Electricians and plumbers on building sites cut upright grooves in brick and plaster for conduit and pipe. By hand, one person holds a heavy, wet cutter overhead for hours, and the grooves wander. They need a wheeled wall grooving machine that one operator rolls to the line and that carries the cutter up the wall by itself at a steady feed.

It works in bare rooms on uneven floors, amid dust, slurry and splashed water. Two people carry it up stairs and load it into a van. It must pass through door openings without being taken apart.

It is a cheap product, so cost matters much. The maker is a small tube and sheet-metal workshop. It has no budget for moulds or press tools, and it can't bore a finished trolley frame in line.

| Item | Target or limit |
|---|---|
| Volume | 300 a year |
| Groove | at least 27 mm wide; depth settable at least from 35 to 40 mm |
| Full-depth groove, above floor | from 0.6 m to 2.8 m |
| Feed | adjustable, top speed at least 2 m/min |
| Cutting head to allow for | up to 8.25 kg |
| Force of the head on the wall | 200 N |
| Standing height, lowered | passes a 2.1 m opening |
| Width | passes a 750 mm opening |
| Taken apart for van and stairs | no section over 1.2 m tall; base at most 650 mm deep with the cutting head and its mount off |
| Mass | at most 60 kg |
| Tipping toward the wall, fully raised | stands to at least 5° |
| Supply | 230 V, 16 A earthed socket; 2,150 W |
| Protection | IP44 |

## Design

**What the brief comes down to**

The cutter must travel over 2 m on a machine that stands under 2.1 m. It stands on a base short enough for stairs, yet must not tip when raised. Slurry runs down every guide. The load cases are the lifted weight, 200 N on the shoe, and the whole machine on one castor.

**Decisions**

1. **Buy the cutter.** A spindle of our own needs castings and a bevel gear set, which 300 a year won't pay for. I take a 2,000 W hand-held wall chaser with five 150 mm blades. At a pitch of 6.9 mm with 2.4 mm rims they span 4 × 6.9 + 2.4 = 30 mm. The shoe slides 15 mm, for grooves 30 to 45 mm deep. The chaser hangs blades up, which brings the cut near the ceiling. The head tilts back 10° to set the shoe upright.

2. **Two stages of mast.** A single mast that puts the blades at 2.8 m stands about 2.7 m tall and fails at the door. So a fixed mast, 2,055 mm high, guides a moving frame by 1,100 mm, and the frame guides the tool carriage by 1,470 mm. With the head tilted back and the limit switches set 10 mm short of the buffers, the blade centre runs from 543 to 3,093 mm.

3. **Bare stainless guides.** Rollers would wear paint off the tracks, and slurry would rust them. Both frames are 50 × 25 × 1.2 mm tube in 304. Flanged acetal rollers run on the uprights' inner faces, and slots for one pair of axles on each carriage set the play. If all 200 N acted at full lift, each upright would see 200 × 2.1 m / 2 = 210 N m at the lower splice. Over 1,520 mm³ that is about 140 MPa, below the yield of 304, about 210 MPa.

4. **Splices that rollers can cross.** Spigots with 0.15 mm play a side align the tubes, and toggle latches draw them shut. Plug welds, ground flush, leave the butt faces bare. Lead-ins on the roller flanges take them over the joint.

5. **One rope for both lifts.** Two screws need two drives, and long screws don't part at the splices. A 3 mm stainless rope runs over the mast top, under a sheave on the moving frame, over the frame top and down to the tool carriage. The carriage rises first. At its upper buffers it takes the frame along. A return rope, wound the other way on the same drum, pulls the carriage down; the frame follows by its own weight.

6. **Winch.**
   - Load: the lifted parts with the heaviest head are estimated at 23 kg, or 226 N.
   - Pull: the motor gives 0.6 N m at 5 A. Through 120:1 at 35 % that is 25 N m, or 750 N at a radius of 33.5 mm, where the board trips. The rating is half of that, 375 N, which leaves about 150 N for cutting drag and friction.
   - Speed: 12 rpm × 210 mm a turn = 2.5 m/min.
   - Holding: a self-locking worm and a spring brake.
   - Rope: 5.7 kN against 750 N is a factor of 7.6. The snap hook at its end is the weaker link, rated at 120 kg, or 1,180 N.
   - Bearings: the gearbox carries one end of the shaft and a self-aligning flange bearing the other, so the welded bay needs no line boring.

7. **A base that grows.** With castors at the trolley's front, the centre of mass lies about 28 mm behind the tipping line and 1.4 m up: 1.1°. Ballast would break the mass limit. Fixed long legs would make the base at least 677 mm deep. So each outrigger draws out 200 mm on a slide in the side rail, and a sprung pin latches it. The margin becomes about 220 mm, or 8.9°. A leading castor then stays 22 mm off the wall. With 540 N on one castor, 242 mm ahead of the rail, the slide sees 131 N m / 1,480 mm³ = 88 MPa, against a yield of 235 MPa. No interlock stops the lift while the outriggers are pushed in, where the machine stands to only about 1°. The operator must latch them out first, and a sealed switch at each must block raising, but not lowering, until both are latched. Its place is to be worked out, since it must feel the pin in the rail's front hole and still leave room for the thumb that frees it.

8. **Wet ropes below, electrics beside.** The drum lies in a welded bay that opens only downward. Tray, cover, corner strips and gasketed lid close the box round it, without vents.

**Power, cables and water**

- The load is 2,150 W / 230 V = 9.3 A. It passes a 30 mA breaker and a contactor, which the emergency stop drops.
- One branch feeds the chaser through a no-volt release switch, the other a 24 V supply for winch and pump.
- A geared limit switch on the drum shaft ends the travel, so no sensor lead crosses a splice.
- The chaser's cord and the water hose hang in loops from a hook on the mast.
- Earth wires run from a bar to outlet, supply, tray, lid and cover.

**Making 300 a year without moulds**

- Trolley: S235 tube, sawn, drilled in jigs and welded, then powder-coated.
- Box: mostly DC01 sheet, cut by laser and bent.
- Carriages: S235 plate, mostly 3 mm, cut by laser.
- Mast and frame: tube sawn and mitred, TIG-welded, polished.
- Rollers and transfer sheave: turned from acetal. The other six sheaves and the roller axles: turned from steel bar.
- Tool beam, tool plate and arms: aluminium, sawn or cut by laser.
- Bought: chaser, gearmotor, ropes, wheels, castors, latches, bearings, pump and switchgear.

**Assembly and service**

1. Weld and coat the trolley; fit wheels, outriggers and base sheaves.
2. Put the drum in from below, then shaft, spacers, gearmotor, flange bearing and limit switch.
3. Screw on the mast's lower uprights. Slide on the mast carriage with the lower frame, then the tool carriage.
4. Latch on the upper sections, fit head and chaser, and reeve the ropes.
5. Fit and wire the electrics, set the limit cams, close the box and cut a trial groove.

The plate under the bay comes off to renew ropes. Unhooking the lift rope gives the slack to part the splices. To carry the upper sections away separately, the two top sheaves are unbolted, since the rope's end can't pass through their forks. The guard's side cover comes off to change blades.

**Check against the brief**

| Target | Verdict |
|---|---|
| 300 a year | met for tooling: no moulds or press tools; the workshop's hours for each machine are to be worked out |
| Groove | met for span and depth: 30 mm wide, 30 to 45 mm deep; whether the 4.5 mm ribs between the blades break out by themselves is to be tested |
| Height range | reach met: 543 to 3,093 mm; full depth near the top to be tested once the rear legs and deeper tubes are fitted, since the push is limited there without them |
| Feed | met for the winch: up to 2.5 m/min, set by a knob on the lid; how fast the chaser cuts at full depth is to be tested |
| 8.25 kg head | met for the weight: 226 N against 375 N; that drag and friction stay within the other 150 N isn't shown, and they are to be measured in a trial groove |
| 200 N on the wall | missed above about 1.3 m: the trolley rears first, at an estimated 95 N at 2 m and 50 N at 3 m. Plug-in legs behind the rear wheels must hold it down, at some cost in mass and floor space. Mast and frame need deeper tubes too, since 200 N at 2.8 m would bend them by an estimated 60 mm, and a leading castor meets the wall after 22 mm; the legs' reach and the tubes' depth are to be worked out |
| 2.1 m opening | met: 2,055 mm |
| 750 mm opening | met: 668 mm with the castors swung out |
| Sections | met: 1,083 mm tall at most; base 586 mm deep |
| Mass | to be weighed: specified at 53 kg, the estimated sum of the pieces, without the parts that the model still lacks |
| Tipping, 5° | to be tested: about 8° estimated with the heaviest head and the slides' play |
| Upright groove on uneven floors | open: nothing levels the trolley, and a floor that falls 1° sideways leans a 2.2 m groove by 38 mm. Levelling feet are to be worked out |
| Supply | met: 9.3 A |
| IP44 | box and water pump: to be tested; chaser: missed, since its motor has air slots 3 and 3.5 mm wide. Baffled hoods with mesh under 1 mm must cover them, and the motor's heat under these is to be tested |
| Low cost | not costed: parts and labour are to be priced before release |

The model still lacks the outrigger switches, the levelling feet, the rear legs, the deeper tubes for mast and frame, and the hoods over the chaser's air slots.

**Trade-offs I accept**

- Until the rear legs and deeper tubes are fitted, the top of a groove must be fed slowly, since the push is limited there and the slender mast gives. That holds for trials only: the missed 200 N stays open, and both must be designed in before release.
- The lowest half metre of a groove is cut by hand.
- A finished 2.0 m door means taking off the upper sections.

design.py (build123d, millimetres) builds the pieces and their assembly, and ends with product, the parts list, where each made piece names the folder of its shop programs. Its other words: bodies: what moves as one, the first standing still; joins: how the copies of a body hold; joints: a tree, each at 0 in the pose drawn; stops: copies that meet at the end of a range; couples: gears, screws, belts and cables; rolls: how it runs on the floor; springs: their two ends; cables: drawn only; order: each copy with the way it comes from, and how far; show: about six seconds of the product at work; along: threaded on before the wire is fixed; yearly: how many are made in a year; spec: the ratings, loads, sizes and flows of such a product; drives: what moves each axis; tools: tool points with their payload; unit: two parts of one bought reducer or screw. Part 1 of 4:

FILE: design.py
"""Wall grooving machine: a trolley with a rope winch, a two-stage stainless mast and a wall chaser.

x runs from the wall to the operator, y along the wall, z up. The front posts stand at x = 0.
"""
import math
from collections import namedtuple
from functools import cache

from build123d import *


UP, DOWN, FRONT, REAR, NEAR, FAR = (0, 0, 1), (0, 0, -1), (-1, 0, 0), (1, 0, 0), (0, -1, 0), (0, 1, 0)
SIDES = (-1, 1)  # near, far
STANDING = (Align.CENTER, Align.CENTER, Align.MIN)
HANGING = (Align.CENTER, Align.CENTER, Align.MAX)
CLEAR = {3: 3.4, 4: 4.5, 6: 6.6, 8: 9, 12: 13}  # clearance holes
PITCH = {3: 0.5, 4: 0.7, 6: 1, 8: 1.25, 12: 1.75}  # coarse threads
PILOT = 3.3  # for 4.2 tapping screws
EDGE, END_CHAMFER = 0.5, 1  # lead-in chamfers of seats and of shaft ends

# ---------------------------------------------------------------- trolley
LENGTH, WIDTH, TOP = 320, 450, 955
DECK = 150  # top of the base
RAIL_W, RAIL_H = 50, 30
WALL, POST_WALL = 1.5, 1.2  # of the trolley's tubes; of its posts and their rails
UNDER = DECK - RAIL_H
RAIL_Y = (WIDTH - RAIL_W) / 2
FRONT_MEMBER_X, FRONT_MEMBER_H = 15, 25
FRONT_MEMBER_L, FRONT_MEMBER_MITRE = 386, 30  # the ends are cut back for the castors' swing
MIDDLE_BAR_X, MIDDLE_BAR_W, MIDDLE_BAR_T = 150, 25, 4
OUTRIGGER_L, OUTRIGGER_WALL = 100, 2
OUTRIGGER_OUT, OUTRIGGER_GAP = 200, 2  # each outrigger draws out toward the wall, clear of its side rail
SLIDE_W, SLIDE_H, SLIDE_WALL, SLIDE_L = 46, 26, 1.2, 300  # carries the outrigger, and runs greased inside the side rail
SLIDE_Z = DECK - WALL - 0.1 - SLIDE_H / 2  # its coat bears on the rail's upper wall
KNEE_W = 15  # joins slide and outrigger, and stops against the rail's end
CATCH_X, CATCH_HOLE = 275, 8.5  # a sprung pin in the slide snaps into the rail's lower wall at each end of the travel
CASTOR_X, CASTOR_Y = -10, (WIDTH + RAIL_W) / 2 + OUTRIGGER_GAP
CASTOR_D, CASTOR_W, CASTOR_TRAIL, CASTOR_STEM, CASTOR_STEM_L = 100, 26, 32, 12, 20
POST = 20
POST_Y, POST_L = (WIDTH - POST) / 2, TOP - DECK - POST / 2
LOWER_RAIL_TOP = 777
STUB = 25
BRACE_D, BRACE_Z, BRACE_SLOPE = 6, 568, 39
SOCKET_L, GRIP_Z, GRIP_D, GRIP_L, GRIP_CHAMFER = 48, 735, 20, 60, 2
GRIP_SPIGOT_D, GRIP_SPIGOT_L, GRIP_SCREW = 16.7, 36, 18
WHEEL_D, WHEEL_W, WHEEL_X, WHEEL_Y = 200, 50, 317, 270
RIM_D, HUB_D, HUB_L = 116, 42, 56
AXLE_D, AXLE_WALL, AXLE_GROOVE, AXLE_SLOT, AXLE_CLIP_T = 20, 3, 19, 1.3, 1.2  # groove to DIN 471
AXLE_CLIP_Y = WHEEL_Y + HUB_L / 2 + 0.4
AXLE_END = AXLE_CLIP_Y + 3.6
PLATE_T, ROPE_LUG_T = 4, 6  # lugs; those that take the winch's pull
AXLE_LUG_Y = 222  # outer face
AXLE_SPACER_D, AXLE_SPACER_WALL = 25, 2
AXLE_SPACER_L = WHEEL_Y - HUB_L / 2 - AXLE_LUG_Y - 0.5

# ---------------------------------------------------------------- mast and moving frame
FRAME_W = 330
TUBE_W, TUBE_D = 50, 25  # in and across the frames' plane
TUBE_WALL = 1.2
UPRIGHT_Y = (FRAME_W - TUBE_W) / 2
TRACK_Y = UPRIGHT_Y - TUBE_W / 2  # the inner faces, on which the rollers run
MAST_X, MAST_TOP, MAST_SPLICES = 12.5, 2055, (985, 1140)
FRAME_X, FRAME_BOTTOM, FRAME_TOP, FRAME_SPLICE = -87.5, 70, 1920, 972
SPIGOT_TUBE, SPIGOT_WALL = (23, 48), 2
SPIGOT_PLAY, SPIGOT_IN, SPIGOT_OUT = 0.15, 55, 98  # the play a side is the greatest step that a roller meets
SPIGOT_LEAD, SPIGOT_LEAD_ANGLE, ROLLER_LEAD_ANGLE = 1.5, 30, 20  # lead-ins of the spigots and of the rollers' flanges
PLUG_WELD_D, PLUG_WELD_PITCH = 6, 30  # the spigots' welds fill these holes, and are ground flush and polished; the butt faces stay bare
LATCH_Y, LATCH_W, LATCH_H, LATCH_UP, LATCH_DOWN = 143, 20, 13, 46, 10
RIVET_NUT_HOLE, RIVET_NUT_HEAD_T, RIVET_NUT_DEEP = 11, 1.5, 16.5  # M8
MAST_LUG_L, MAST_LUG_W, FOOT_LUG_W, MAST_LUG_HOLE = 70, 25, 45, 55
MAST_LUG_X = MAST_X + TUBE_D / 2 + RIVET_NUT_HEAD_T
MAST_SCREW_Z = (UNDER + MAST_LUG_HOLE, TOP - STUB / 2)
SPACER_W, SPACER_L, SPACER_Z, SPACER_SCREWS = 40, 160, 680, 110
NUT_BAR_W, NUT_BAR_T = 36, 12  # carries the screws' pull out to the spacer's corners
SPACER_X, SPACER_Y = FRAME_X + TUBE_D, (FRAME_W - SPACER_W) / 2
HOOK_X, HOOK_Z, HOOK_WIRE, HOOK_R, HOOK_LEG = 5, 1250, 4, 14, 24

# ---------------------------------------------------------------- carriages
CARRIAGE_Z, CARRIAGE_W, CARRIAGE_H, CARRIAGE_T, CARRIAGE_R = 700, 226, 264, 3, 20
CARRIAGE_GAP = 39  # between the plates
CHEEK_GAP, STRAP_W = 50, 36  # cheek and strap let the transfer sheave through the tool carriage
TOOL_WINDOW = (130, 100)  # lightens the tool carriage
ROLLER_D, ROLLER_FLANGE, ROLLER_W, ROLLER_PITCH = 40, 52, 35, 220
ROLLER_GROOVE = TUBE_D + 0.6
ROLLER_Y = TRACK_Y - ROLLER_D / 2 - SPIGOT_PLAY
ROLLER_LEAD = 1.5  # deep, inside each flange; the flat under it bears on the upright, past the tube's corner
ROLLER_SLOT = 2  # sets the play
ROLLER_TAP, ROLLER_DRILL = 12, 15
LUG_W, LUG_L, LUG_HOLE = 20, 25, 15
BUFFER_D, BUFFER_H, BUFFER_Y, BUFFER_REACH = 16, 15, 58, 140
BRACKET_H, BRACKET_Y, BRACKET_END = 150, 102, 160
BRACKET_ROOT, BRACKET_TOE, GUSSET_PITCH = 230, 6, 137  # the web runs out to both rollers; a gusset stands by each screw
MAST_PLATE_X = MAST_X - CARRIAGE_GAP / 2 - CARRIAGE_T  # front faces of the two carriages
TOOL_PLATE_X = FRAME_X - CARRIAGE_GAP / 2 - CARRIAGE_T
BRACKET_X = SPACER_X + TUBE_D / 2
MAST_LIFT = 1100
TOOL_DOWN = FRAME_BOTTOM + TUBE_W - (CARRIAGE_Z - BUFFER_REACH)
TOOL_UP = FRAME_TOP - TUBE_W - (CARRIAGE_Z + BUFFER_REACH)
TOP_STOP_Z = CARRIAGE_Z + BUFFER_REACH + MAST_LIFT
TOP_STOP_X, TOP_STOP_W = 20, 30

# ---------------------------------------------------------------- ropes
ROPE = 3
ROPE_Y, ROPE_REAR_X, RETURN_HOLE_X, ROPE_HOLE = 45, 302, 299, 16
SHEAVE_R, SHEAVE_W, SHEAVE_RIM, SHEAVE_GROOVE = 19.5, 10, 2.5, 4  # radius to the rope's middle
TRANSFER_R = (MAST_X - FRAME_X) / 2
TRANSFER_Y = -ROPE_Y + 2 * SHEAVE_R
ANCHOR_Y, ANCHOR_Z = TRANSFER_Y + 2 * SHEAVE_R, 628
FORK_GAP, FORK_T, FORK_DROP, FORK_W = 12, 2, 24, 30
GUARD_PIN_D, GUARD_PIN_GAP, GUARD_EAR_R = 3, 1, 5  # a pin just off the rim keeps a slack rope in the groove that it runs under
RETURN_X = FRAME_X + CARRIAGE_GAP / 2 + CARRIAGE_T + LUG_HOLE
FRONT_SHEAVE_Z = UNDER - FRONT_MEMBER_H - FORK_DROP
TENSION_Z = 730
SPRING_WIRE, SPRING_D, SPRING_COILS, SPRING_FITTED, SPRING_FREE = 1.6, 14, 28, 75, 130  # 59 N as fitted
TENSION_GIVE, TENSION_TAKE_UP = 15, 50  # takes up 34 of bedding-in and 14 of stretch; the nut then restores the force
SLEEVE_D, SLEEVE_WALL = 10, 1.5  # guides the spring, and stops it short of solid
EYE_D, EYE_WIRE, EYE_SHANK, ANCHOR_SHANK = 12, 5, 150, 16
SNAP_L, SNAP_W, SNAP_WIRE = 50, 24, 5  # unhooked, the lift rope is slack enough to part the splices

# ---------------------------------------------------------------- box
BOX_X, TRAY_T, TRAY_LIP = 195, 2, 30
COVER_T, COVER_BOTTOM, COVER_SCREW_Z = 1.2, 770, (800, 915)
LID_T, LID_OVERHANG, LID_SCREW_X = 1.5, 5, (215, 289)
GASKET_T, GASKET_SQUEEZED, GASKET_W = 3, 2, 6
RIB_H, RIB_T, RIB_L, RIB_XS = 10, 2, 390, (202.5, 313)  # keep the lid flat on its gasket
UNDER_LID = TOP + GASKET_SQUEEZED
STRIP_LEG, STRIP_T, STRIP_L, STRIP_SCREW_X, STRIP_SCREWS = 25, 2, 156, 204, 71
STRIP_Z = (LOWER_RAIL_TOP + TOP - POST) / 2
STRIP_TOP, STRIP_SCREW_Z = STRIP_Z + STRIP_L / 2, [STRIP_Z + s * STRIP_SCREWS / 2 for s in SIDES]
FLOOR = LOWER_RAIL_TOP
CLINCH_HOLE, STANDOFF_H, STANDOFF_STUD = 5.4, 10, 6  # M4 clinch nut, M3 standoff
FEED_AT, FEED_BODY, FEED_SCREWS, FEED_PLATE_H = (257, 26), 43, 58, 10
Control = namedtuple("Control", "at barrel deep collar collar_h head head_h gap")
STOP = Control((267, -59), 16, 30, 25, 3, 22, 7, 3)
START = Control((213, -136), 12, 24, 14, 2, 9, 2, 1)
SPEED = Control((218, -98), 7, 16, 11, 2, 12, 9, 0.5)
CONTROLS = {"Stop button": STOP, "Start button": START, "Speed control": SPEED}
LID_EARTH_AT, LID_CLIP_AT, TRAY_EARTH_AT = (260, 142), (224, 170), (7, 938)
COVER_EARTH_AT = (-20, 930)

DRUM_X, DRUM_Z = 274, 822
DRUM_D, DRUM_WALL, DRUM_L, DRUM_FLANGE, DRUM_FLANGE_T = 64, 3, 136, 75, 2
DRUM_HUB, DRUM_HUB_D, DRUM_SPIGOT_L = 20, 28, 4
DRUM_R = (DRUM_D + ROPE) / 2
COIL_Y = 15
LIFT_TURNS, RETURN_TURNS = 5, 13  # on the drum as drawn, three of each dead; the whole travel takes 12.2
STOP_D, STOP_L = 6, 10  # swaged on each rope's end, and hooked into a keyhole in the barrel
KEYHOLE_D, KEYHOLE_W, KEYHOLE_L = 7, 3.5, 8
KEEPER_RISE, KEEPER_D, KEEPER_PIN_D = 46, 20, 10  # a roller 1 above the coils keeps slack turns from crossing
BAY_W, BAY_L, BAY_TOP = 82, 144, 881  # the drum's welded bay opens only downward, which keeps the wet ropes from the electrics
HOOD_T, WINCH_CHEEK_T, BAY_WALL_T, BAY_HOLE = 1.5, 5, 2, 24
BAY_OPENING = DRUM_FLANGE + 2
ROPE_PLATE_SIZE, ROPE_PLATE_SCREWS, ROPE_SLOT, ROPE_SLOT_XS = (84, 176), 164, (46, 8), (307, 244.5)  # comes off to renew the ropes
BEARING_L, BEARING_W, BEARING_BOLTS, BEARING_FOOT, BEARING_H = 67, 42, 53, 6.5, 18.5  # oval flange bearing, size 002
DRUM_SEAT_Y = BAY_L / 2 + WINCH_CHEEK_T + 1  # the bearing's inner ring and the gearbox's output, between which the drum lies
SHAFT_D, SHAFT_NEAR, SHAFT_FAR = 15, -109, 134
KEY_W, KEY_L, KEY_DEPTH, KEY_HUB_DEPTH = 5, 20, 3, 2.3  # DIN 6885
GEARBOX_Y, GEARBOX_W, GEARBOX_FEET, WORM_CENTRES, WORM_RATIO = 112, 50, (54, 34), 42, 120
GEARBOX_BOSS, BAY_SEAL_BORE, BAY_SEAL_T = 50, 30, 6  # the foam ring is squeezed to 4
KEY_PLACES = (*[s * (DRUM_L / 2 + DRUM_FLANGE_T - DRUM_HUB / 2) for s in SIDES], GEARBOX_Y)
KEYWAYS = (SHAFT_NEAR + 3, *KEY_PLACES)  # the first is open, and drives the end switch
END_SWITCH_Y, END_SWITCH_W, END_SWITCH_T, END_SWITCH_SCREWS, END_SWITCH_HUB = -98, 56, 26, 36, 22
GALVANISED_T, FOOT_L, FOOT_HOLE = 1.5, 30, 20
SUPPLY_X, SUPPLY_Y, SUPPLY_Z, SUPPLY_SIZE, SUPPLY_HOLES = 200, -22, 835, (159, 97, 30), (117, 77)
SUPPLY_FEET = 100
DIN_X, DIN_Y, DIN_Z, DIN_L, DIN_SCREWS = 247, -164, 846, 74, 50
MODULE_W, MODULE_H, MODULE_NOSE = 36, 82, 45
WINDOW_SIZE, WINDOW_CUT, WINDOW_SCREWS, FRAME_T = (88, 72), (2 * MODULE_W + 3, MODULE_NOSE + 3), (60, 62), 3
BLADE_SWITCH_AT, BLADE_SWITCH_BODY, BLADE_SWITCH_SCREWS = (-88, 908), (38, 22, 40), 60
SOCKET_Z, SOCKET_YS, SOCKET_D, SOCKET_THREAD = 920, (-164, 170), 21, 24
EARTH_BAR_AT, EARTH_BAR_L, EARTH_BAR_W, EARTH_BAR_SCREWS = (246, -33), 66, 9, 54
BOARD_AT, BOARD_SIZE, BOARD_HOLES, BOARD_T = (248, 175), (94, 56), (85, 47), 1.6
TERMINALS = {"supply": (-30, -21), "motor": (-14, -21), "pump": (2, -21), "brake": (18, -21), "enable": (-30, 21), "speed": (-14, 22)}  # plugs on the board
POWER_PLUG_H, SIGNAL_PLUG_H = 10, 2  # where the wires end, above the board
PUMP_AT, PUMP_SCREWS = (262, 166), 54
GLAND_AT, GLAND_D = (305, 174), 12

# ---------------------------------------------------------------- head
BEAM_W, BEAM_D, BEAM_BOTTOM, BEAM_TOP, BEAM_PLAY = 30, 16, 598, 822, 0.4
PIVOT_X, PIVOT_Z, TILT, QUADRANT_R = TOOL_PLATE_X - 11, 812, 10, 202
HEAD_PLATE_W, HEAD_PLATE_T, HEAD_PLATE_BOTTOM, HEAD_PLATE_TOP = 186, 5, 632, 952  # thick enough to stand free above the beam against a 200 N push
HEAD_PLATE_X = PIVOT_X - BEAM_D / 2 - HEAD_PLATE_T
HEAD_SCREW_Z = (680, 793)
CORD_CLIP_AT, HOSE_CLIP_AT = (0, 866), (60, 660)  # screws on the tool plate
ARM_W, ARM_T, ARM_SLOPE = 20, 5, 27.5
SPINDLE = (-309, -48, 942)  # where the spindle's axis meets the motor's
MOTOR_LEAN, SHOE_LEAN = 24, 10
CHASER_W, BOSS_DEEP = 80, 16
HEAD_BOSS, TAIL_BOSS = (46, -82), (-8, -308)  # across and along the motor
BLADE_D, BLADE_BORE, BLADES, BLADE_CORE, BLADE_RIM, BLADE_SPACER = 150, 22.23, 5, 1.4, 2.4, 5.5
BLADE_Y = 46.5  # first core, from the motor's axis
SLOT_DEPTH, GUARD_R, GUARD_W = 45, 82, 50
SHOE_X = SLOT_DEPTH - BLADE_D / 2
SHOE_TRAVEL = 15  # the shoe is set forward for slots down to 30 deep
CAP_SCREWS, PORT_AT, WING_AT = (35, 40), (64, -9), (-16, -50)
FAR_WING_AT, GUARD_COVER_T, CHASER_SWITCH_AT = (-10, -102), 2, (-10, -335)
PINION_TEETH, CROWN_TEETH, BEVEL_FACE = 13, 46, 7  # module 1
BRUSH_Z, BODY_SCREWS = -282, (74, 62)


def at(x, y, z, way=UP, across=None):
    """Puts a piece's origin at x, y, z, its z along way and its x along across."""
    return Plane((x, y, z), x_dir=across or (REAR if abs(way[0]) < 0.5 else FAR), z_dir=way).location


def grid(w, h, x=0, y=0):
    return [(x + i * w / 2, y + j * h / 2) for i in SIDES for j in SIDES]


def polar(r, angle):
    return r * math.cos(math.radians(angle)), r * math.sin(math.radians(angle))


def half_section(*points):
    """Half of a turned piece, as (radius, z)."""
    with BuildSketch(Plane.XZ, mode=Mode.PRIVATE) as half:
        Polygon(*points, align=None)
    return half.sketch


def tube_section(w, h, wall):
    with BuildSketch(mode=Mode.PRIVATE) as section:
        RectangleRounded(w, h, wall + 0.5)
        RectangleRounded(w - 2 * wall, h - 2 * wall, 0.5, mode=Mode.SUBTRACT)
    return section.sketch


def bent_section(plane, t, *points):
    """Sheet bent at a radius of one thickness. The points run anticlockwise along its outer face."""
    with BuildSketch(plane, mode=Mode.PRIVATE) as section:
        with BuildLine():
            FilletPolyline(*points, radius=2 * t)
            offset(amount=t, side=Side.LEFT)
        make_face()
    return section.sketch


def mitre(z, slope, keep):
    """Saws through the axis at z; slope is the cut's rise along x and along y, in degrees."""
    split(bisect_by=Plane((0, 0, z), z_dir=(*(-math.tan(math.radians(a)) for a in slope), 1)), keep=keep)


def drill(d, depth, *places):
    """Holes that go in from each place, against its z."""
    with Locations(*places):
        Cylinder(d / 2, depth, align=HANGING, mode=Mode.SUBTRACT)


def tapped(d, thread, depth, *places):
    """Blind tapped holes: the thread, the tap drill beyond it, and its point."""
    core = round(d - PITCH[d], 1)
    drill(d, thread, *places)
    drill(core, depth, *places)
    with Locations(*[place * Pos(0, 0, -depth) for place in places]):
        Cone(0, core / 2, 0.3 * core, align=HANGING, mode=Mode.SUBTRACT)


# ================================================================ trolley
def make_tube(w, h, wall, length):
    with BuildPart() as tube:
        extrude(tube_section(w, h, wall), length / 2, both=True)
    return tube.part


def make_side_rail():
    with BuildPart() as rail:
        extrude(tube_section(RAIL_W, RAIL_H, WALL), LENGTH / 2, both=True)
        drill(CATCH_HOLE, RAIL_H / 2, *[at(0, -RAIL_H / 2, CATCH_X - out - LENGTH / 2, NEAR) for out in (0, OUTRIGGER_OUT)])
    return rail.part


def make_rear_member():
    with BuildPart() as member:
        extrude(tube_section(RAIL_W, RAIL_H, WALL), WIDTH / 2 - RAIL_W, both=True)
        drill(ROPE_HOLE, RAIL_H, *[at(x - LENGTH + RAIL_W / 2, RAIL_H / 2, s * ROPE_Y, FAR) for x, s in zip((RETURN_HOLE_X, ROPE_REAR_X), SIDES)])
    return member.part


def make_front_member():
    with BuildPart() as member:
        extrude(tube_section(RAIL_W, FRONT_MEMBER_H, WALL), FRONT_MEMBER_L, both=True)
        mitre(FRONT_MEMBER_L / 2, (0, FRONT_MEMBER_MITRE), Keep.BOTTOM)
        mitre(-FRONT_MEMBER_L / 2, (0, -FRONT_MEMBER_MITRE), Keep.TOP)
        drill(ROPE_HOLE, FRONT_MEMBER_H, at(MAST_X - FRONT_MEMBER_X, FRONT_MEMBER_H / 2, ROPE_Y, FAR))
    return member.part


def make_middle_bar():
    with BuildPart() as bar:
        Box(MIDDLE_BAR_W, MIDDLE_BAR_T, WIDTH - 2 * RAIL_W)
    return bar.part


def make_outrigger():
    with BuildPart() as outrigger:
        extrude(tube_section(RAIL_W, RAIL_H, OUTRIGGER_WALL), OUTRIGGER_L / 2, both=True)
        drill(CLEAR[CASTOR_STEM], RAIL_H / 2, at(0, -RAIL_H / 2, 0, NEAR))
    return outrigger.part


def make_outrigger_slide():
    with BuildPart() as slide:
        extrude(tube_section(SLIDE_W, SLIDE_H, SLIDE_WALL), SLIDE_L)
        drill(CATCH_HOLE, SLIDE_H / 2, at(0, -SLIDE_H / 2, CATCH_X, NEAR))
    return slide.part


KNEE_L = (RAIL_W + SLIDE_W) / 2 + OUTRIGGER_GAP


def make_outrigger_knee():  # the seams to the slide are dressed flush, and the face that meets the rail stays free of weld
    return make_tube(KNEE_W, SLIDE_H, WALL, KNEE_L)


def make_front_post():
    with BuildPart() as post:
        extrude(tube_section(POST, POST, POST_WALL), TOP)
        mitre(POST_L, (-45, 0), Keep.BOTTOM)
    return post.part


def make_rear_post():
    with BuildPart() as post:
        extrude(tube_section(POST, POST, POST_WALL), TOP)
        mitre(POST_L, (45, 0), Keep.BOTTOM)
        drill(PILOT, POST / 2, *[at(POST / 2, 0, z - DECK, REAR) for z in COVER_SCREW_Z])
    return post.part


def make_top_rail():
    with BuildPart() as rail:
        extrude(tube_section(POST, POST, POST_WALL), LENGTH, both=True)
        mitre((LENGTH - POST) / 2, (0, 45), Keep.BOTTOM)
        mitre(-(LENGTH - POST) / 2, (0, -45), Keep.TOP)
        drill(PILOT, POST / 2, *[at(0, POST / 2, x - LENGTH / 2, FAR) for x in LID_SCREW_X])
    return rail.part


def make_lower_rail():
    return make_tube(POST, POST, POST_WALL, LENGTH - 2 * POST)


def make_mast_stub():
    return make_tube(STUB, STUB, WALL, (WIDTH - FRAME_W) / 2 - POST)


BRACE_L = (LENGTH - 2 * POST) / math.cos(math.radians(BRACE_SLOPE))


def make_brace():
    with BuildPart() as brace:
        Cylinder(BRACE_D / 2, 2 * BRACE_L)
        mitre(BRACE_L / 2, (0, -BRACE_SLOPE), Keep.BOTTOM)
        mitre(-BRACE_L / 2, (0, -BRACE_SLOPE), Keep.TOP)
    return brace.part


def make_grip_socket():
    with BuildPart() as socket:
        extrude(tube_section(POST, POST, WALL), SOCKET_L)
        drill(CLEAR[4], POST / 2, at(0, -POST / 2, SOCKET_L - GRIP_SCREW, NEAR))
    return socket.part


def make_grip():
    with BuildPart() as grip:
        Cylinder(GRIP_D / 2, GRIP_L, align=STANDING)
        Cylinder(GRIP_SPIGOT_D / 2, GRIP_SPIGOT_L, align=HANGING)
        chamfer(grip.edges().group_by(Axis.Z)[-1], GRIP_CHAMFER)
        chamfer(grip.edges().group_by(Axis.Z)[0], END_CHAMFER)
        drill(PILOT, GRIP_D, at(0, -GRIP_D / 2, -GRIP_SCREW, NEAR))
    return grip.part


def make_axle():
    with BuildPart() as axle:
        Cylinder(AXLE_D / 2, 2 * AXLE_END)
        chamfer(axle.edges().filter_by(GeomType.CIRCLE), END_CHAMFER)
        Hole(AXLE_D / 2 - AXLE_WALL)
        with BuildSketch(Plane.XZ):
            with Locations(*[(AXLE_GROOVE / 2 + 1, s * (AXLE_CLIP_Y + AXLE_CLIP_T / 2)) for s in SIDES]):
                Rectangle(2, AXLE_SLOT)
        revolve(axis=Axis.Z, mode=Mode.SUBTRACT)
    return axle.part


def make_eye_plate(t, hole, r, drop, left, right):
    """A lug round a hole at the origin, whose welded edge lies at y = drop, from left to right."""
    with BuildPart() as plate:
        with BuildSketch():
            Circle(r)
            a = math.degrees(math.atan2(drop, right) - math.acos(r / math.hypot(drop, right)))
            b = math.degrees(math.atan2(drop, left) + math.acos(r / math.hypot(drop, left)))
            Polygon(polar(r, a), (right, drop), (left, drop), polar(r, b), (0, 0), align=None)
            Circle(hole / 2, mode=Mode.SUBTRACT)
        extrude(amount=t)
    return plate.part


def make_axle_lug():
    return make_eye_plate(PLATE_T, AXLE_D + 0.3, 17, UNDER - WHEEL_D / 2, -47, LENGTH - WHEEL_X)


def make_round_tube(d, wall, length):
    with BuildPart() as tube:
        with BuildSketch():
            Circle(d / 2)
            Circle(d / 2 - wall, mode=Mode.SUBTRACT)
        extrude(amount=length)
    return tube.part


def make_axle_spacer():
    return make_round_tube(AXLE_SPACER_D, AXLE_SPACER_WALL, AXLE_SPACER_L)


def make_flat_lug(length, width, hole_at=None, hole=0, t=PLATE_T):
    """A strip that is welded on by its end at x = 0."""
    with BuildPart() as lug:
        with BuildSketch() as flat:
            Rectangle(length, width, align=(Align.MIN, Align.CENTER))
            fillet(flat.vertices().group_by(Axis.X)[-1], 3)
            if hole_at:
                with Locations((hole_at, 0)):
                    Circle(hole / 2, mode=Mode.SUBTRACT)
        extrude(amount=t)
    return lug.part


def make_mast_lug():
    return make_flat_lug(MAST_LUG_L, MAST_LUG_W, MAST_LUG_HOLE, CLEAR[8])


def make_foot_lug():
    return make_flat_lug(MAST_LUG_L, FOOT_LUG_W, MAST_LUG_HOLE, CLEAR[8])


def make_top_cheek():
    return make_eye_plate(FORK_T, CLEAR[6], 10, FORK_DROP, -FORK_W / 2, FORK_W / 2)


SHEAVE_PIN_AT, TRANSFER_PIN_AT = (r + SHEAVE_RIM + GUARD_PIN_GAP + GUARD_PIN_D / 2 for r in (SHEAVE_R, TRANSFER_R))


def make_guarded_cheek(pin, *outline):
    """A fork's cheek round its bolt at the origin, with an ear for the rope guard's pin."""
    with BuildPart() as cheek:
        with BuildSketch():
            Polygon(*outline, align=None)
            with Locations(pin):
                Circle(GUARD_EAR_R)
                Circle(GUARD_PIN_D / 2, mode=Mode.SUBTRACT)
            Circle(CLEAR[6] / 2, mode=Mode.SUBTRACT)
        extrude(amount=FORK_T)
    return cheek.part


def make_base_cheek():
    return make_guarded_cheek((0, -SHEAVE_PIN_AT), (GUARD_EAR_R, -SHEAVE_PIN_AT), (FORK_W / 2, FORK_DROP), (-FORK_W / 2, FORK_DROP), (-GUARD_EAR_R, -SHEAVE_PIN_AT))


RETURN_SHEAVE_X = RETURN_X + SHEAVE_R


def make_return_cheek():  # reaches round the front member
    face, top = FRONT_MEMBER_X - RAIL_W / 2 - RETURN_SHEAVE_X, FORK_DROP + FRONT_MEMBER_H
    return make_guarded_cheek((0, -SHEAVE_PIN_AT), (GUARD_EAR_R, -SHEAVE_PIN_AT), (face + 25, FORK_DROP - 6), (face + 25, FORK_DROP), (face, FORK_DROP),
                              (face, top), (face - 8, top), (-10, 0), (-GUARD_EAR_R, -SHEAVE_PIN_AT))


# ================================================================ box
INNER_Y = WIDTH / 2 - POST
GEARBOX_SCREWS = grid(*GEARBOX_FEET, DRUM_X, GEARBOX_Y)
SUPPLY_SCREWS = [(SUPPLY_X + FOOT_HOLE, SUPPLY_Y + s * SUPPLY_FEET / 2) for s in SIDES]
DIN_FOOT_SCREWS = [(DIN_X - FOOT_HOLE, DIN_Y + s * DIN_SCREWS / 2) for s in SIDES]
PUMP_SCREW_AT = [(PUMP_AT[0] + s * PUMP_SCREWS / 2, PUMP_AT[1]) for s in SIDES]
BOARD_SCREWS = grid(*BOARD_HOLES, *BOARD_AT)
END_SWITCH_FEET = [(DRUM_X + s * END_SWITCH_SCREWS / 2, END_SWITCH_Y - END_SWITCH_T / 2) for s in SIDES]
FLOOR_SCREWS = SUPPLY_SCREWS + DIN_FOOT_SCREWS + END_SWITCH_FEET
ROPE_PLATE_SCREW_AT = [(DRUM_X, s * ROPE_PLATE_SCREWS / 2) for s in SIDES]
EARTH_BAR_SCREW_AT = [(EARTH_BAR_AT[0], EARTH_BAR_AT[1] + s * EARTH_BAR_SCREWS / 2) for s in SIDES]
UNDER_FLOOR = FLOOR - TRAY_T
TRAY_SECTION = [(BOX_X, TOP), (BOX_X, UNDER_FLOOR), (LENGTH, UNDER_FLOOR), (LENGTH, UNDER_FLOOR + TRAY_LIP)]
TRAY_RELIEF = (2, 3)  # beside the front bend; the weld to the rail fills it


def make_tray():
    with BuildPart() as tray:
        extrude(bent_section(Plane.XZ, TRAY_T, *TRAY_SECTION), INNER_Y, both=True)
        with BuildSketch(Plane.YZ.offset(BOX_X)):  # ears that close the front between the rails
            for s, edge in zip(SIDES, (Align.MAX, Align.MIN)):
                with Locations((s * INNER_Y, FLOOR)):
                    Rectangle(POST, STRIP_TOP - FLOOR, align=(edge, Align.MIN))
                    Rectangle(*TRAY_RELIEF, align=(edge, Align.MIN), mode=Mode.SUBTRACT)
        extrude(amount=TRAY_T)
        with BuildSketch(Plane.XY.offset(UNDER_FLOOR)):
            with Locations((DRUM_X, 0)):  # the drum goes into its bay from below
                RectangleRounded(BAY_OPENING, BAY_L, 2)
            for d, places in ((CLEAR[6], GEARBOX_SCREWS), (CLEAR[4], FLOOR_SCREWS), (PILOT, PUMP_SCREW_AT + ROPE_PLATE_SCREW_AT),
                              (CLEAR[3], BOARD_SCREWS), (GLAND_D + 0.3, [GLAND_AT])):
                with Locations(*places):
                    Circle(d / 2)
        extrude(amount=TRAY_T, mode=Mode.SUBTRACT)
        drill(CLEAR[4], TRAY_T, at(BOX_X, *TRAY_EARTH_AT, FRONT))
    return tray.part


COVER_X, COVER_Y = LENGTH + COVER_T, WIDTH / 2 + COVER_T
COVER_SCREWS = [at(COVER_X, s * POST_Y, z, REAR) for s in SIDES for z in COVER_SCREW_Z]
PANEL_SCREW_AT = grid(*WINDOW_SCREWS, DIN_Y, DIN_Z) + [(BLADE_SWITCH_AT[0] + s * BLADE_SWITCH_SCREWS / 2, BLADE_SWITCH_AT[1]) for s in SIDES]
COVER_SECTION = [(BOX_X, -COVER_Y), (COVER_X, -COVER_Y), (COVER_X, COVER_Y), (BOX_X, COVER_Y)]


def make_cover():
    """It laps over the rails and the tray's lip, and the corner strips lap over it, so that splashes run off outside."""
    with BuildPart() as cover:
        extrude(bent_section(Plane.XY.offset(COVER_BOTTOM), COVER_T, *COVER_SECTION), TOP - COVER_BOTTOM, dir=UP)
        drill(CLEAR[4], COVER_T, *COVER_SCREWS, at(COVER_X, *COVER_EARTH_AT, REAR))
        drill(PILOT, COVER_T, *[at(STRIP_SCREW_X, s * COVER_Y, z, (0, s, 0)) for s in SIDES for z in STRIP_SCREW_Z])
        with BuildSketch(Plane.YZ.offset(LENGTH)):
            with Locations((DIN_Y, DIN_Z)):  # the breaker is reset through a sealed window
                RectangleRounded(*WINDOW_CUT, 1)
            with Locations(BLADE_SWITCH_AT):
                RectangleRounded(BLADE_SWITCH_BODY[0] + 1, BLADE_SWITCH_BODY[1] + 1, 1)
            with Locations(*[(y, SOCKET_Z) for y in SOCKET_YS]):
                Circle((SOCKET_D + 0.3) / 2)
            with Locations(*PANEL_SCREW_AT):
                Circle(PILOT / 2)
        extrude(amount=COVER_T, mode=Mode.SUBTRACT)
    return cover.part


LID_SCREWS = [(x, s * POST_Y) for s in SIDES for x in LID_SCREW_X]
FEED_SCREW_AT = [(FEED_AT[0], FEED_AT[1] + s * FEED_SCREWS / 2) for s in SIDES]


def make_lid():
    with BuildPart() as lid:
        with BuildSketch():
            with Locations((BOX_X, 0)):
                RectangleRounded(LENGTH + LID_OVERHANG - BOX_X, 2 * COVER_Y, 2, align=(Align.MIN, Align.CENTER))
            with Locations(FEED_AT):
                RectangleRounded(FEED_BODY + 1, FEED_BODY + 1, 1, mode=Mode.SUBTRACT)
            for d, places in ((CLEAR[4], LID_SCREWS + [LID_EARTH_AT, LID_CLIP_AT]), (PILOT, FEED_SCREW_AT),
                              *[(control.barrel + 0.3, [control.at]) for control in CONTROLS.values()]):
                with Locations(*places):
                    Circle(d / 2, mode=Mode.SUBTRACT)
        extrude(amount=LID_T)
    return lid.part


def make_lid_gasket():
    long = COVER_X + 2 - BOX_X
    with BuildPart() as gasket:
        with BuildSketch():
            with Locations((BOX_X + long / 2, 0)):
                RectangleRounded(long, 2 * COVER_Y, 2)
                RectangleRounded(long - 2 * GASKET_W, 2 * INNER_Y, 2, mode=Mode.SUBTRACT)
            with Locations(*LID_SCREWS):
                Circle(CLEAR[4] / 2, mode=Mode.SUBTRACT)
        extrude(amount=GASKET_T)
    return gasket.part


def make_lid_rib():
    with BuildPart() as rib:
        Box(RIB_L, RIB_H, RIB_T, align=STANDING)
    return rib.part


STRIP_HOLE_X = STRIP_SCREW_X - BOX_X + STRIP_T


def make_corner_strip():
    """Aluminium angle with its heel on the z axis; the side leg runs along x."""
    with BuildPart() as strip:
        Box(STRIP_LEG, STRIP_LEG, STRIP_L, align=(Align.MIN, Align.MIN, Align.CENTER))
        with Locations((STRIP_T, STRIP_T, 0)):
            Box(STRIP_LEG, STRIP_LEG, STRIP_L, align=(Align.MIN, Align.MIN, Align.CENTER), mode=Mode.SUBTRACT)
        drill(CLEAR[4], STRIP_T, *[at(STRIP_HOLE_X, 0, s * STRIP_SCREWS / 2, NEAR) for s in SIDES])
    return strip.part


BAY_FOOT, BAY_ROOF = FLOOR - DRUM_Z, BAY_TOP - DRUM_Z
HOOD_SECTION = [(BAY_W / 2, BAY_ROOF), (-BAY_W / 2, BAY_ROOF), (-BAY_W / 2, BAY_FOOT)]


def make_drum_hood():
    with BuildPart() as hood:
        extrude(bent_section(Plane.XZ, HOOD_T, *HOOD_SECTION), BAY_L / 2, both=True)
        drill(PILOT, HOOD_T, *[at(x - DRUM_X, y, BAY_ROOF) for x, y in EARTH_BAR_SCREW_AT])
    return hood.part


def make_bay_side():
    with BuildPart() as side:
        Box(BAY_L, BAY_ROOF - HOOD_T - BAY_FOOT, HOOD_T, align=(Align.CENTER, Align.MIN, Align.MIN))
    return side.part


def bay_end():
    with BuildSketch(mode=Mode.PRIVATE) as end:
        Polygon(*HOOD_SECTION, (BAY_W / 2, BAY_FOOT), align=None)
        Circle(BAY_HOLE / 2, mode=Mode.SUBTRACT)
        with Locations((0, KEEPER_RISE)):
            Circle(CLEAR[6] / 2, mode=Mode.SUBTRACT)
    return end.sketch


def make_winch_cheek():
    with BuildPart() as cheek:
        extrude(bay_end(), WINCH_CHEEK_T)
        drill(6, WINCH_CHEEK_T, *[at(0, s * BEARING_BOLTS / 2, WINCH_CHEEK_T) for s in SIDES])
    return cheek.part


def make_bay_wall():
    with BuildPart() as wall:
        extrude(bay_end(), BAY_WALL_T)
    return wall.part


def make_rope_plate():
    with BuildPart() as plate:
        with BuildSketch():
            RectangleRounded(*ROPE_PLATE_SIZE, 3)
            with Locations(*[(x - DRUM_X, s * ROPE_Y) for x, s in zip(ROPE_SLOT_XS, SIDES)]):  # they also drain the bay
                SlotOverall(*ROPE_SLOT, rotation=90, mode=Mode.SUBTRACT)
            with Locations(*[(0, s * ROPE_PLATE_SCREWS / 2) for s in SIDES]):
                Circle(CLEAR[4] / 2, mode=Mode.SUBTRACT)
        extrude(amount=COVER_T)
    return plate.part


KEEPER_L, KEEPER_BORE = DRUM_L - 1.5, KEEPER_PIN_D + 0.3
KEEPER_PIN_L = BAY_L - 0.4  # slides in between the bay's coated walls


def make_keeper_roller():
    with BuildPart() as roller:
        Cylinder(KEEPER_D / 2, KEEPER_L)
        chamfer(roller.edges().filter_by(GeomType.CIRCLE), EDGE)
        Hole(KEEPER_BORE / 2)
    return roller.part


def make_keeper_pin():
    with BuildPart() as pin:
        Cylinder(KEEPER_PIN_D / 2, KEEPER_PIN_L)
        chamfer(pin.edges().filter_by(GeomType.CIRCLE), EDGE)
        tapped(6, ROLLER_TAP, ROLLER_DRILL, *[at(0, 0, s * KEEPER_PIN_L / 2, (0, 0, s)) for s in SIDES])
    return pin.part


KEYHOLE_Z = COIL_Y + ROPE / 2


def make_drum_barrel():
    with BuildPart() as barrel:
        Cylinder(DRUM_D / 2, DRUM_L)
        Hole(DRUM_D / 2 - DRUM_WALL)
        with BuildSketch(Plane.YZ):  # each rope pulls its stop toward the narrow end
            for s in SIDES:
                with Locations((0, s * KEYHOLE_Z)):
                    Circle(KEYHOLE_D / 2)
                    with Locations((-s * KEYHOLE_L / 2, 0)):
                        SlotCenterToCenter(KEYHOLE_L, KEYHOLE_W)
        extrude(amount=DRUM_D, mode=Mode.SUBTRACT)
    return barrel.part


DRUM_SPIGOT, DRUM_BORE = DRUM_D - 2 * DRUM_WALL - 0.4, SHAFT_D + 0.05


def make_drum_flange():
    with BuildPart() as flange:
        Cylinder(DRUM_FLANGE / 2, DRUM_FLANGE_T, align=STANDING)
        Cylinder(DRUM_SPIGOT / 2, DRUM_SPIGOT_L, align=HANGING)
        Cylinder(DRUM_HUB_D / 2, DRUM_HUB - DRUM_FLANGE_T, align=HANGING)
        Hole(DRUM_BORE / 2)
        rings = flange.edges().filter_by(GeomType.CIRCLE).group_by(Axis.Z)
        chamfer([*rings[0], rings[1].sort_by(SortBy.RADIUS)[-1], *rings[-1]], EDGE)
        Box(SHAFT_D / 2 + KEY_HUB_DEPTH, KEY_W, 2 * DRUM_HUB, align=(Align.MIN, Align.CENTER, Align.CENTER), mode=Mode.SUBTRACT)
    return flange.part


def make_drum_shaft():  # bright bar, h9
    with BuildPart() as shaft:
        with Locations((0, 0, SHAFT_NEAR)):
            Cylinder(SHAFT_D / 2, SHAFT_FAR - SHAFT_NEAR, align=STANDING)
        chamfer(shaft.edges().filter_by(GeomType.CIRCLE), END_CHAMFER)
        with BuildSketch(Plane.YZ.offset(SHAFT_D / 2 - KEY_DEPTH)):
            with Locations(*[(0, z) for z in KEYWAYS]):
                SlotOverall(KEY_L, KEY_W, rotation=90)
        extrude(amount=KEY_W, mode=Mode.SUBTRACT)
    return shaft.part


DRUM_SPACER_D, DRUM_SPACER_WALL = 20, 2
DRUM_SPACER_L = DRUM_SEAT_Y - DRUM_L / 2 - DRUM_FLANGE_T - 0.3


def make_drum_spacer():
    return make_round_tube(DRUM_SPACER_D, DRUM_SPACER_WALL, DRUM_SPACER_L)


SUPPLY_BRACKET_H, RAIL_BRACKET_H = SUPPLY_Z - FLOOR + 47, DIN_Z - FLOOR + 20


def foot_section(height):
    return [(0, height), (0, 0), (FOOT_L, 0)]


def make_foot_bracket(width, height, feet, hole, holes):
    """An upright sheet whose back lies on x = 0, with its foot toward +x."""
    with BuildPart() as bracket:
        extrude(bent_section(Plane.XZ, GALVANISED_T, *foot_section(height)), width / 2, both=True)
        drill(CLINCH_HOLE, GALVANISED_T, *[at(FOOT_HOLE, s * feet / 2, GALVANISED_T) for s in SIDES])
        drill(hole, GALVANISED_T, *[at(0, y, z, FRONT) for y, z in holes])
    return bracket.part


def make_supply_bracket():
    return make_foot_bracket(SUPPLY_HOLES[0] + 16, SUPPLY_BRACKET_H, SUPPLY_FEET, CLEAR[3], grid(*SUPPLY_HOLES, 0, SUPPLY_Z - FLOOR))


def make_rail_bracket():
    return make_foot_bracket(DIN_L, RAIL_BRACKET_H, DIN_SCREWS, PILOT, [(s * DIN_SCREWS / 2, DIN_Z - FLOOR) for s in SIDES])


BOARD_HOLE = 3.2


def make_speed_board():
    with BuildPart() as board:
        with BuildSketch():
            Rectangle(*BOARD_SIZE)
            with Locations(*grid(*BOARD_HOLES)):
                Circle(BOARD_HOLE / 2, mode=Mode.SUBTRACT)
        extrude(amount=BOARD_T)
    return board.part


# ================================================================ mast and moving frame
def plug_weld_holes(middle):
    """Four through each wide wall of an upright, about the middle of the spigot's seat."""
    drill(PLUG_WELD_D, TUBE_D, *[at(TUBE_D / 2, y, z, REAR) for y, z in grid(PLUG_WELD_PITCH, PLUG_WELD_PITCH, 0, middle)])


def make_mast_lower_upright():
    with BuildPart() as upright:
        extrude(tube_section(TUBE_D, TUBE_W, TUBE_WALL), MAST_SPLICES[0] - UNDER)
        drill(RIVET_NUT_HOLE, TUBE_D / 2, *[at(TUBE_D / 2, 0, z - UNDER, REAR) for z in MAST_SCREW_Z])
        plug_weld_holes(MAST_SPLICES[0] - UNDER - SPIGOT_IN / 2)
    return upright.part


def make_mast_extension():
    length = MAST_SPLICES[1] - MAST_SPLICES[0]
    with BuildPart() as extension:
        extrude(tube_section(TUBE_D, TUBE_W, TUBE_WALL), length / 2, both=True)
        plug_weld_holes((length - SPIGOT_IN) / 2)
    return extension.part


def make_mitred_upright(length):
    """Square at the splice, z = 0, and mitred at the corner; length is its long side, at +y."""
    with BuildPart() as upright:
        extrude(tube_section(TUBE_D, TUBE_W, TUBE_WALL), length + 1)
        mitre(length - TUBE_W / 2, (0, 45), Keep.BOTTOM)
    return upright.part


def make_mast_upper_upright():
    return make_mitred_upright(MAST_TOP - MAST_SPLICES[1])


def make_frame_upper_upright():
    return make_mitred_upright(FRAME_TOP - FRAME_SPLICE)


def make_frame_lower_upright():
    with BuildPart() as upright:
        add(make_mitred_upright(FRAME_SPLICE - FRAME_BOTTOM))
        plug_weld_holes(SPIGOT_IN / 2)
    return upright.part


def make_cross_bar():
    with BuildPart() as bar:
        extrude(tube_section(TUBE_D, TUBE_W, TUBE_WALL), FRAME_W, both=True)
        mitre(UPRIGHT_Y, (0, 45), Keep.BOTTOM)
        mitre(-UPRIGHT_Y, (0, -45), Keep.TOP)
    return bar.part


SPIGOT_SIZE = [size - 2 * TUBE_WALL - 2 * SPIGOT_PLAY for size in (TUBE_D, TUBE_W)]


def make_splice_spigot():
    with BuildPart() as spigot:
        with BuildSketch(Plane.XY.offset(-SPIGOT_IN)):
            Rectangle(*SPIGOT_SIZE)
        extrude(amount=SPIGOT_IN + SPIGOT_OUT - SPIGOT_LEAD)
        extrude(spigot.faces().sort_by(Axis.Z)[-1], SPIGOT_LEAD, taper=SPIGOT_LEAD_ANGLE)
        extrude(tube_section(*SPIGOT_TUBE, SPIGOT_WALL), SPIGOT_OUT, both=True, mode=Mode.INTERSECT)
        drill(RIVET_NUT_HOLE, TUBE_D / 2, at(TUBE_D / 2, 0, MAST_SCREW_Z[1] - MAST_SPLICES[0], REAR))  # the mast's upper rivet nuts grip it too
    return spigot.part

def make_frame_spacer():
    with BuildPart() as spacer:
        extrude(tube_section(TUBE_D, SPACER_W, WALL), SPACER_L / 2, both=True)
        drill(CLEAR[8], TUBE_D / 2, *[at(TUBE_D / 2, 0, s * SPACER_SCREWS / 2, REAR) for s in SIDES])
    return spacer.part


def make_nut_bar():  # stands on the spacer's plug, which lines its threads up
    with BuildPart() as bar:
        Box(NUT_BAR_T, NUT_BAR_W, SPACER_L - 2 * PLUG_SHANK)
        drill(8, NUT_BAR_T, *[at(NUT_BAR_T / 2, 0, s * SPACER_SCREWS / 2, REAR) for s in SIDES])
    return bar.part


def make_stop_lug():
    return make_flat_lug(LUG_L, LUG_W, LUG_HOLE, CLEAR[6])


def make_top_stop():
    return make_flat_lug(LUG_L, LUG_W)


def make_top_stop_plate():  # hangs from the mast's top bar, and carries the stop
    return make_flat_lug(MAST_TOP - TUBE_W - TOP_STOP_Z + PLATE_T, TOP_STOP_W)


def make_cord_hook():
    with BuildPart() as hook:
        with BuildLine(Plane.XZ) as path:
            Line((0, HOOK_LEG), (0, 0))
            CenterArc((-HOOK_R, 0), HOOK_R, 0, -180)
            Line((-2 * HOOK_R, 0), (-2 * HOOK_R, HOOK_LEG / 2))
        with BuildSketch(Plane.XY.offset(HOOK_LEG)):
            Circle(HOOK_WIRE / 2)
        sweep(path=path.line)
    return hook.part


# ================================================================ carriages
def carriage_outline():
    """Seen from behind. The far axles stand in slots."""
    with BuildSketch(mode=Mode.PRIVATE) as outline:
        RectangleRounded(CARRIAGE_W, CARRIAGE_H, CARRIAGE_R)
        with Locations(*[(-ROLLER_Y, s * ROLLER_PITCH / 2) for s in SIDES]):
            Circle(CLEAR[6] / 2, mode=Mode.SUBTRACT)
        with Locations(*[(ROLLER_Y, s * ROLLER_PITCH / 2) for s in SIDES]):
            SlotCenterToCenter(ROLLER_SLOT, CLEAR[6], mode=Mode.SUBTRACT)
    return outline.sketch


def make_tool_carriage_plate():
    with BuildPart() as plate:
        extrude(carriage_outline(), CARRIAGE_T)
        with BuildSketch():
            RectangleRounded(*TOOL_WINDOW, CARRIAGE_R)
        extrude(amount=CARRIAGE_T, mode=Mode.SUBTRACT)
    return plate.part


def make_mast_carriage_plate():
    with BuildPart() as plate:
        extrude(carriage_outline(), CARRIAGE_T)
        with Locations((TRANSFER_Y, 0)):  # for the transfer sheave and its rope
            Box(FORK_GAP, 2 * TRANSFER_R, 2 * CARRIAGE_T, mode=Mode.SUBTRACT)
    return plate.part


def make_mast_carriage_back():
    with BuildPart() as plate:
        extrude(carriage_outline(), CARRIAGE_T)
        with BuildSketch():
            RectangleRounded(CARRIAGE_W - 66, CARRIAGE_H - 76, CARRIAGE_R)
        extrude(amount=CARRIAGE_T, mode=Mode.SUBTRACT)
    return plate.part


def make_tool_carriage_cheek():
    wide = (CARRIAGE_W - CHEEK_GAP) / 2
    with BuildPart() as cheek:
        with BuildSketch():
            with Locations((CHEEK_GAP / 2 + wide / 2, 0)):
                RectangleRounded(wide, CARRIAGE_H, CARRIAGE_R)
            with Locations(*[(ROLLER_Y, s * ROLLER_PITCH / 2) for s in SIDES]):
                SlotCenterToCenter(ROLLER_SLOT, CLEAR[6], mode=Mode.SUBTRACT)
        extrude(amount=CARRIAGE_T)
    return cheek.part


def make_tool_carriage_strap():  # ties the near axles
    with BuildPart() as strap:
        with BuildSketch():
            SlotOverall(CARRIAGE_H, STRAP_W, rotation=90)
            with Locations(*[(0, s * ROLLER_PITCH / 2) for s in SIDES]):
                Circle(CLEAR[6] / 2, mode=Mode.SUBTRACT)
        extrude(amount=CARRIAGE_T)
    return strap.part


BRACKET_OUT = BRACKET_X - MAST_PLATE_X
BRACKET_SECTION = [(BRACKET_OUT, BRACKET_END), (BRACKET_OUT, BRACKET_Y), (0, BRACKET_Y)]


def make_frame_bracket(side=1):
    """An angle: its web stands on the carriage plate at x = 0, its flange lies flat on a frame spacer."""
    middle, bend = side * (CARRIAGE_Z - SPACER_Z), BRACKET_OUT + 2 * CARRIAGE_T
    low, high = middle - BRACKET_ROOT / 2, middle + BRACKET_ROOT / 2
    with BuildPart() as bracket:
        extrude(bent_section(Plane.XY, CARRIAGE_T, *BRACKET_SECTION), BRACKET_H / 2, both=True)
        with BuildSketch(Plane.XZ.offset(-BRACKET_Y)):
            Polygon((0, low), (0, high), (-BRACKET_TOE, high), (bend, BRACKET_H / 2), (bend, -BRACKET_H / 2), (-BRACKET_TOE, low), align=None)
        extrude(amount=-CARRIAGE_T)
        drill(CLEAR[8], CARRIAGE_T, *[at(BRACKET_OUT, SPACER_Y, s * SPACER_SCREWS / 2, FRONT) for s in SIDES])
    return bracket.part


def make_near_frame_bracket():  # the same blank, bent the other way
    return make_frame_bracket(-1)


def make_bracket_gusset():  # x runs along the bracket's web, y along its flange
    web, flange, corner = -BRACKET_OUT - 2 * CARRIAGE_T, BRACKET_END - BRACKET_Y - 2 * CARRIAGE_T, CARRIAGE_T + 1
    with BuildPart() as gusset:
        with BuildSketch():
            Polygon((corner, 0), (web, 0), (web, corner), (corner, flange), (0, flange), (0, corner), align=None)
        extrude(amount=CARRIAGE_T)
    return gusset.part


def make_rope_lug():
    return make_flat_lug(LUG_L, LUG_W, LUG_HOLE, CLEAR[6], ROPE_LUG_T)


TRANSFER_X = (MAST_X + FRAME_X) / 2


def make_transfer_cheek():  # x is up
    root = MAST_PLATE_X - TRANSFER_X
    return make_guarded_cheek((-TRANSFER_PIN_AT, 0), (-TRANSFER_PIN_AT, -GUARD_EAR_R), (8, -10), (FORK_W, root), (-FORK_W, root), (-TRANSFER_PIN_AT, GUARD_EAR_R))


ROLLER_SEAT, ROLLER_SEAT_DEPTH, ROLLER_BORE = 25.92, 8, 22  # a 6000 is pressed in at each end, and trapped there by the axle


ROLLER_FLARE = ROLLER_LEAD * math.tan(math.radians(ROLLER_LEAD_ANGLE))


def make_roller():
    groove, rim = ROLLER_GROOVE / 2, ROLLER_FLANGE / 2
    flank = [(ROLLER_D / 2, groove), (rim - ROLLER_LEAD, groove), (rim, groove + ROLLER_FLARE)]
    with BuildPart() as roller:
        Cylinder(ROLLER_FLANGE / 2, ROLLER_W)
        for s in SIDES:
            drill(ROLLER_SEAT, ROLLER_SEAT_DEPTH, at(0, 0, s * ROLLER_W / 2, (0, 0, s)))
        chamfer(roller.edges().group_by(Axis.Z)[-1] + roller.edges().group_by(Axis.Z)[0], EDGE)
        Hole(ROLLER_BORE / 2)
        revolve(half_section(*[(r, -z) for r, z in flank], (rim + 1, 0), *flank[::-1]), Axis.Z, mode=Mode.SUBTRACT)
    return roller.part


ROLLER_AXLE_D, COLLAR_D, COLLAR_T = 9.99, 14, (CARRIAGE_GAP - ROLLER_W) / 2


def make_roller_axle():
    with BuildPart() as axle:
        Cylinder(ROLLER_AXLE_D / 2, CARRIAGE_GAP)
        chamfer(axle.edges().group_by(Axis.Z)[-1], EDGE)
        with Locations((0, 0, -CARRIAGE_GAP / 2)):
            Cylinder(COLLAR_D / 2, COLLAR_T, align=STANDING)
        tapped(6, ROLLER_TAP, ROLLER_DRILL, *[at(0, 0, s * CARRIAGE_GAP / 2, (0, 0, s)) for s in SIDES])
    return axle.part


RING_BORE, RING_T = 10.1, COLLAR_T - 0.1


def make_roller_ring():
    return make_round_tube(COLLAR_D, (COLLAR_D - RING_BORE) / 2, RING_T)


SHEAVE_SEAT, TRANSFER_SEAT, SHEAVE_BORE = 21.985, 21.92, 19  # N7 for a 608; acetal takes a tighter seat
SHEAVE_SEAT_DEPTH = (SHEAVE_W + 7) / 2


def make_sheave(r=SHEAVE_R, seat=SHEAVE_SEAT):
    with BuildPart() as sheave:
        Cylinder(r + SHEAVE_RIM, SHEAVE_W)
        drill(seat, SHEAVE_SEAT_DEPTH, at(0, 0, SHEAVE_W / 2))
        chamfer(sheave.edges().group_by(Axis.Z)[-1], EDGE)
        Hole(SHEAVE_BORE / 2)
        with BuildSketch(Plane.XZ):
            with Locations((r - ROPE / 2, 0)):
                SlotOverall(4 * SHEAVE_GROOVE, SHEAVE_GROOVE, align=(Align.MIN, Align.CENTER))
        revolve(axis=Axis.Z, mode=Mode.SUBTRACT)
    return sheave.part


def make_transfer_sheave():
    return make_sheave(TRANSFER_R, TRANSFER_SEAT)


BUSH_D, BUSH_FLANGE, BUSH_BORE, BUSH_L, BUSH_T, BUSH_CHAMFER = 8.006, 12, 6.2, 3.2, (FORK_GAP - 7) / 2, 0.3  # shank k5


def make_sheave_bush():  # pressed into the bearing from each side, so that nothing is loose in the fork
    with BuildPart() as bush:
        Cylinder(BUSH_FLANGE / 2, BUSH_T, align=STANDING)
        Cylinder(BUSH_D / 2, BUSH_L, align=HANGING)
        chamfer(bush.edges().group_by(Axis.Z)[0], BUSH_CHAMFER)
        Hole(BUSH_BORE / 2)
    return bush.part


def make_tension_spring():
    return make_round_tube(SPRING_D, SPRING_WIRE, SPRING_FITTED)


def make_tension_sleeve():
    return make_round_tube(SLEEVE_D, SLEEVE_WALL, SPRING_FITTED - TENSION_GIVE)


# ================================================================ head
def make_pivot_lug():
    return make_eye_plate(CARRIAGE_T, 6.2, 7, TOOL_PLATE_X - PIVOT_X, -13, 13)


def make_quadrant():
    """Seen from the near side, with the tilt pin at the origin. The clamp screw meets the slot's ends."""
    root, slot = TOOL_PLATE_X - PIVOT_X, 8.4
    spare = math.degrees((slot - 8) / 2 / QUADRANT_R)
    with BuildPart() as quadrant:
        with BuildSketch() as flat:
            Polygon((root, -QUADRANT_R - 24), (root, -QUADRANT_R + 15), (-48, -QUADRANT_R + 15), (-48, -QUADRANT_R - 10), align=None)
            fillet(flat.vertices().group_by(Axis.X)[0], 8)
            with BuildLine(mode=Mode.PRIVATE):
                swing = CenterArc((0, 0), QUADRANT_R, -90 - TILT + spare, TILT - 2 * spare)
            SlotArc(swing, slot, mode=Mode.SUBTRACT)
        extrude(amount=CARRIAGE_T)
    return quadrant.part


BEAM_PIN_HOLE = 6.1


def make_tool_beam():
    """The tilt pin's axis is the y axis."""
    with BuildPart() as beam:
        with Locations((0, 0, BEAM_BOTTOM - PIVOT_Z)):
            Box(BEAM_D, BEAM_W, BEAM_TOP - BEAM_BOTTOM, align=STANDING)
        drill(BEAM_PIN_HOLE, BEAM_W, at(0, BEAM_W / 2, 0, FAR))
        drill(8, BEAM_W, at(0, BEAM_W / 2, -QUADRANT_R, FAR))
        drill(8, BEAM_D, *[at(-BEAM_D / 2, 0, z - PIVOT_Z, FRONT) for z in HEAD_SCREW_Z])
    return beam.part


def make_tool_plate():
    with BuildPart() as plate:
        with BuildSketch():
            with Locations((0, HEAD_PLATE_BOTTOM - PIVOT_Z)):
                RectangleRounded(HEAD_PLATE_W, HEAD_PLATE_TOP - HEAD_PLATE_BOTTOM, 1, align=(Align.CENTER, Align.MIN))
            with Locations(*[(0, z - PIVOT_Z) for z in HEAD_SCREW_Z]):
                Circle(CLEAR[8] / 2, mode=Mode.SUBTRACT)
            with Locations(*[(y, z - PIVOT_Z) for y, z in (CORD_CLIP_AT, HOSE_CLIP_AT)]):
                Circle(CLEAR[4] / 2, mode=Mode.SUBTRACT)
        extrude(amount=HEAD_PLATE_T)
    return plate.part


CHASER = Pos(*SPINDLE) * Rot(0, -MOTOR_LEAN, 0)  # z runs up the motor, y along the spindle
HEAD_BOSS_AT, TAIL_BOSS_AT = ((CHASER * Pos(u, 0, v)).position for u, v in (HEAD_BOSS, TAIL_BOSS))


def make_arm(reach, slope, hole, corner):
    """A flat bar from its screw hole at the origin to the tool plate at x = reach."""
    with BuildPart() as arm:
        with BuildSketch():
            with Locations(polar(reach, slope)):
                RectangleRounded(2 * reach + ARM_W, ARM_W, corner, rotation=slope)
            split(bisect_by=Plane.YZ.offset(reach), keep=Keep.BOTTOM)
            Circle(hole / 2, mode=Mode.SUBTRACT)
        extrude(amount=ARM_T)
    return arm.part


def make_upper_arm():
    return make_arm(HEAD_PLATE_X - HEAD_BOSS_AT.X, ARM_SLOPE, CLEAR[8], 6)


def make_lower_arm():
    return make_arm(HEAD_PLATE_X - TAIL_BOSS_AT.X, 0, CLEAR[6], 1)
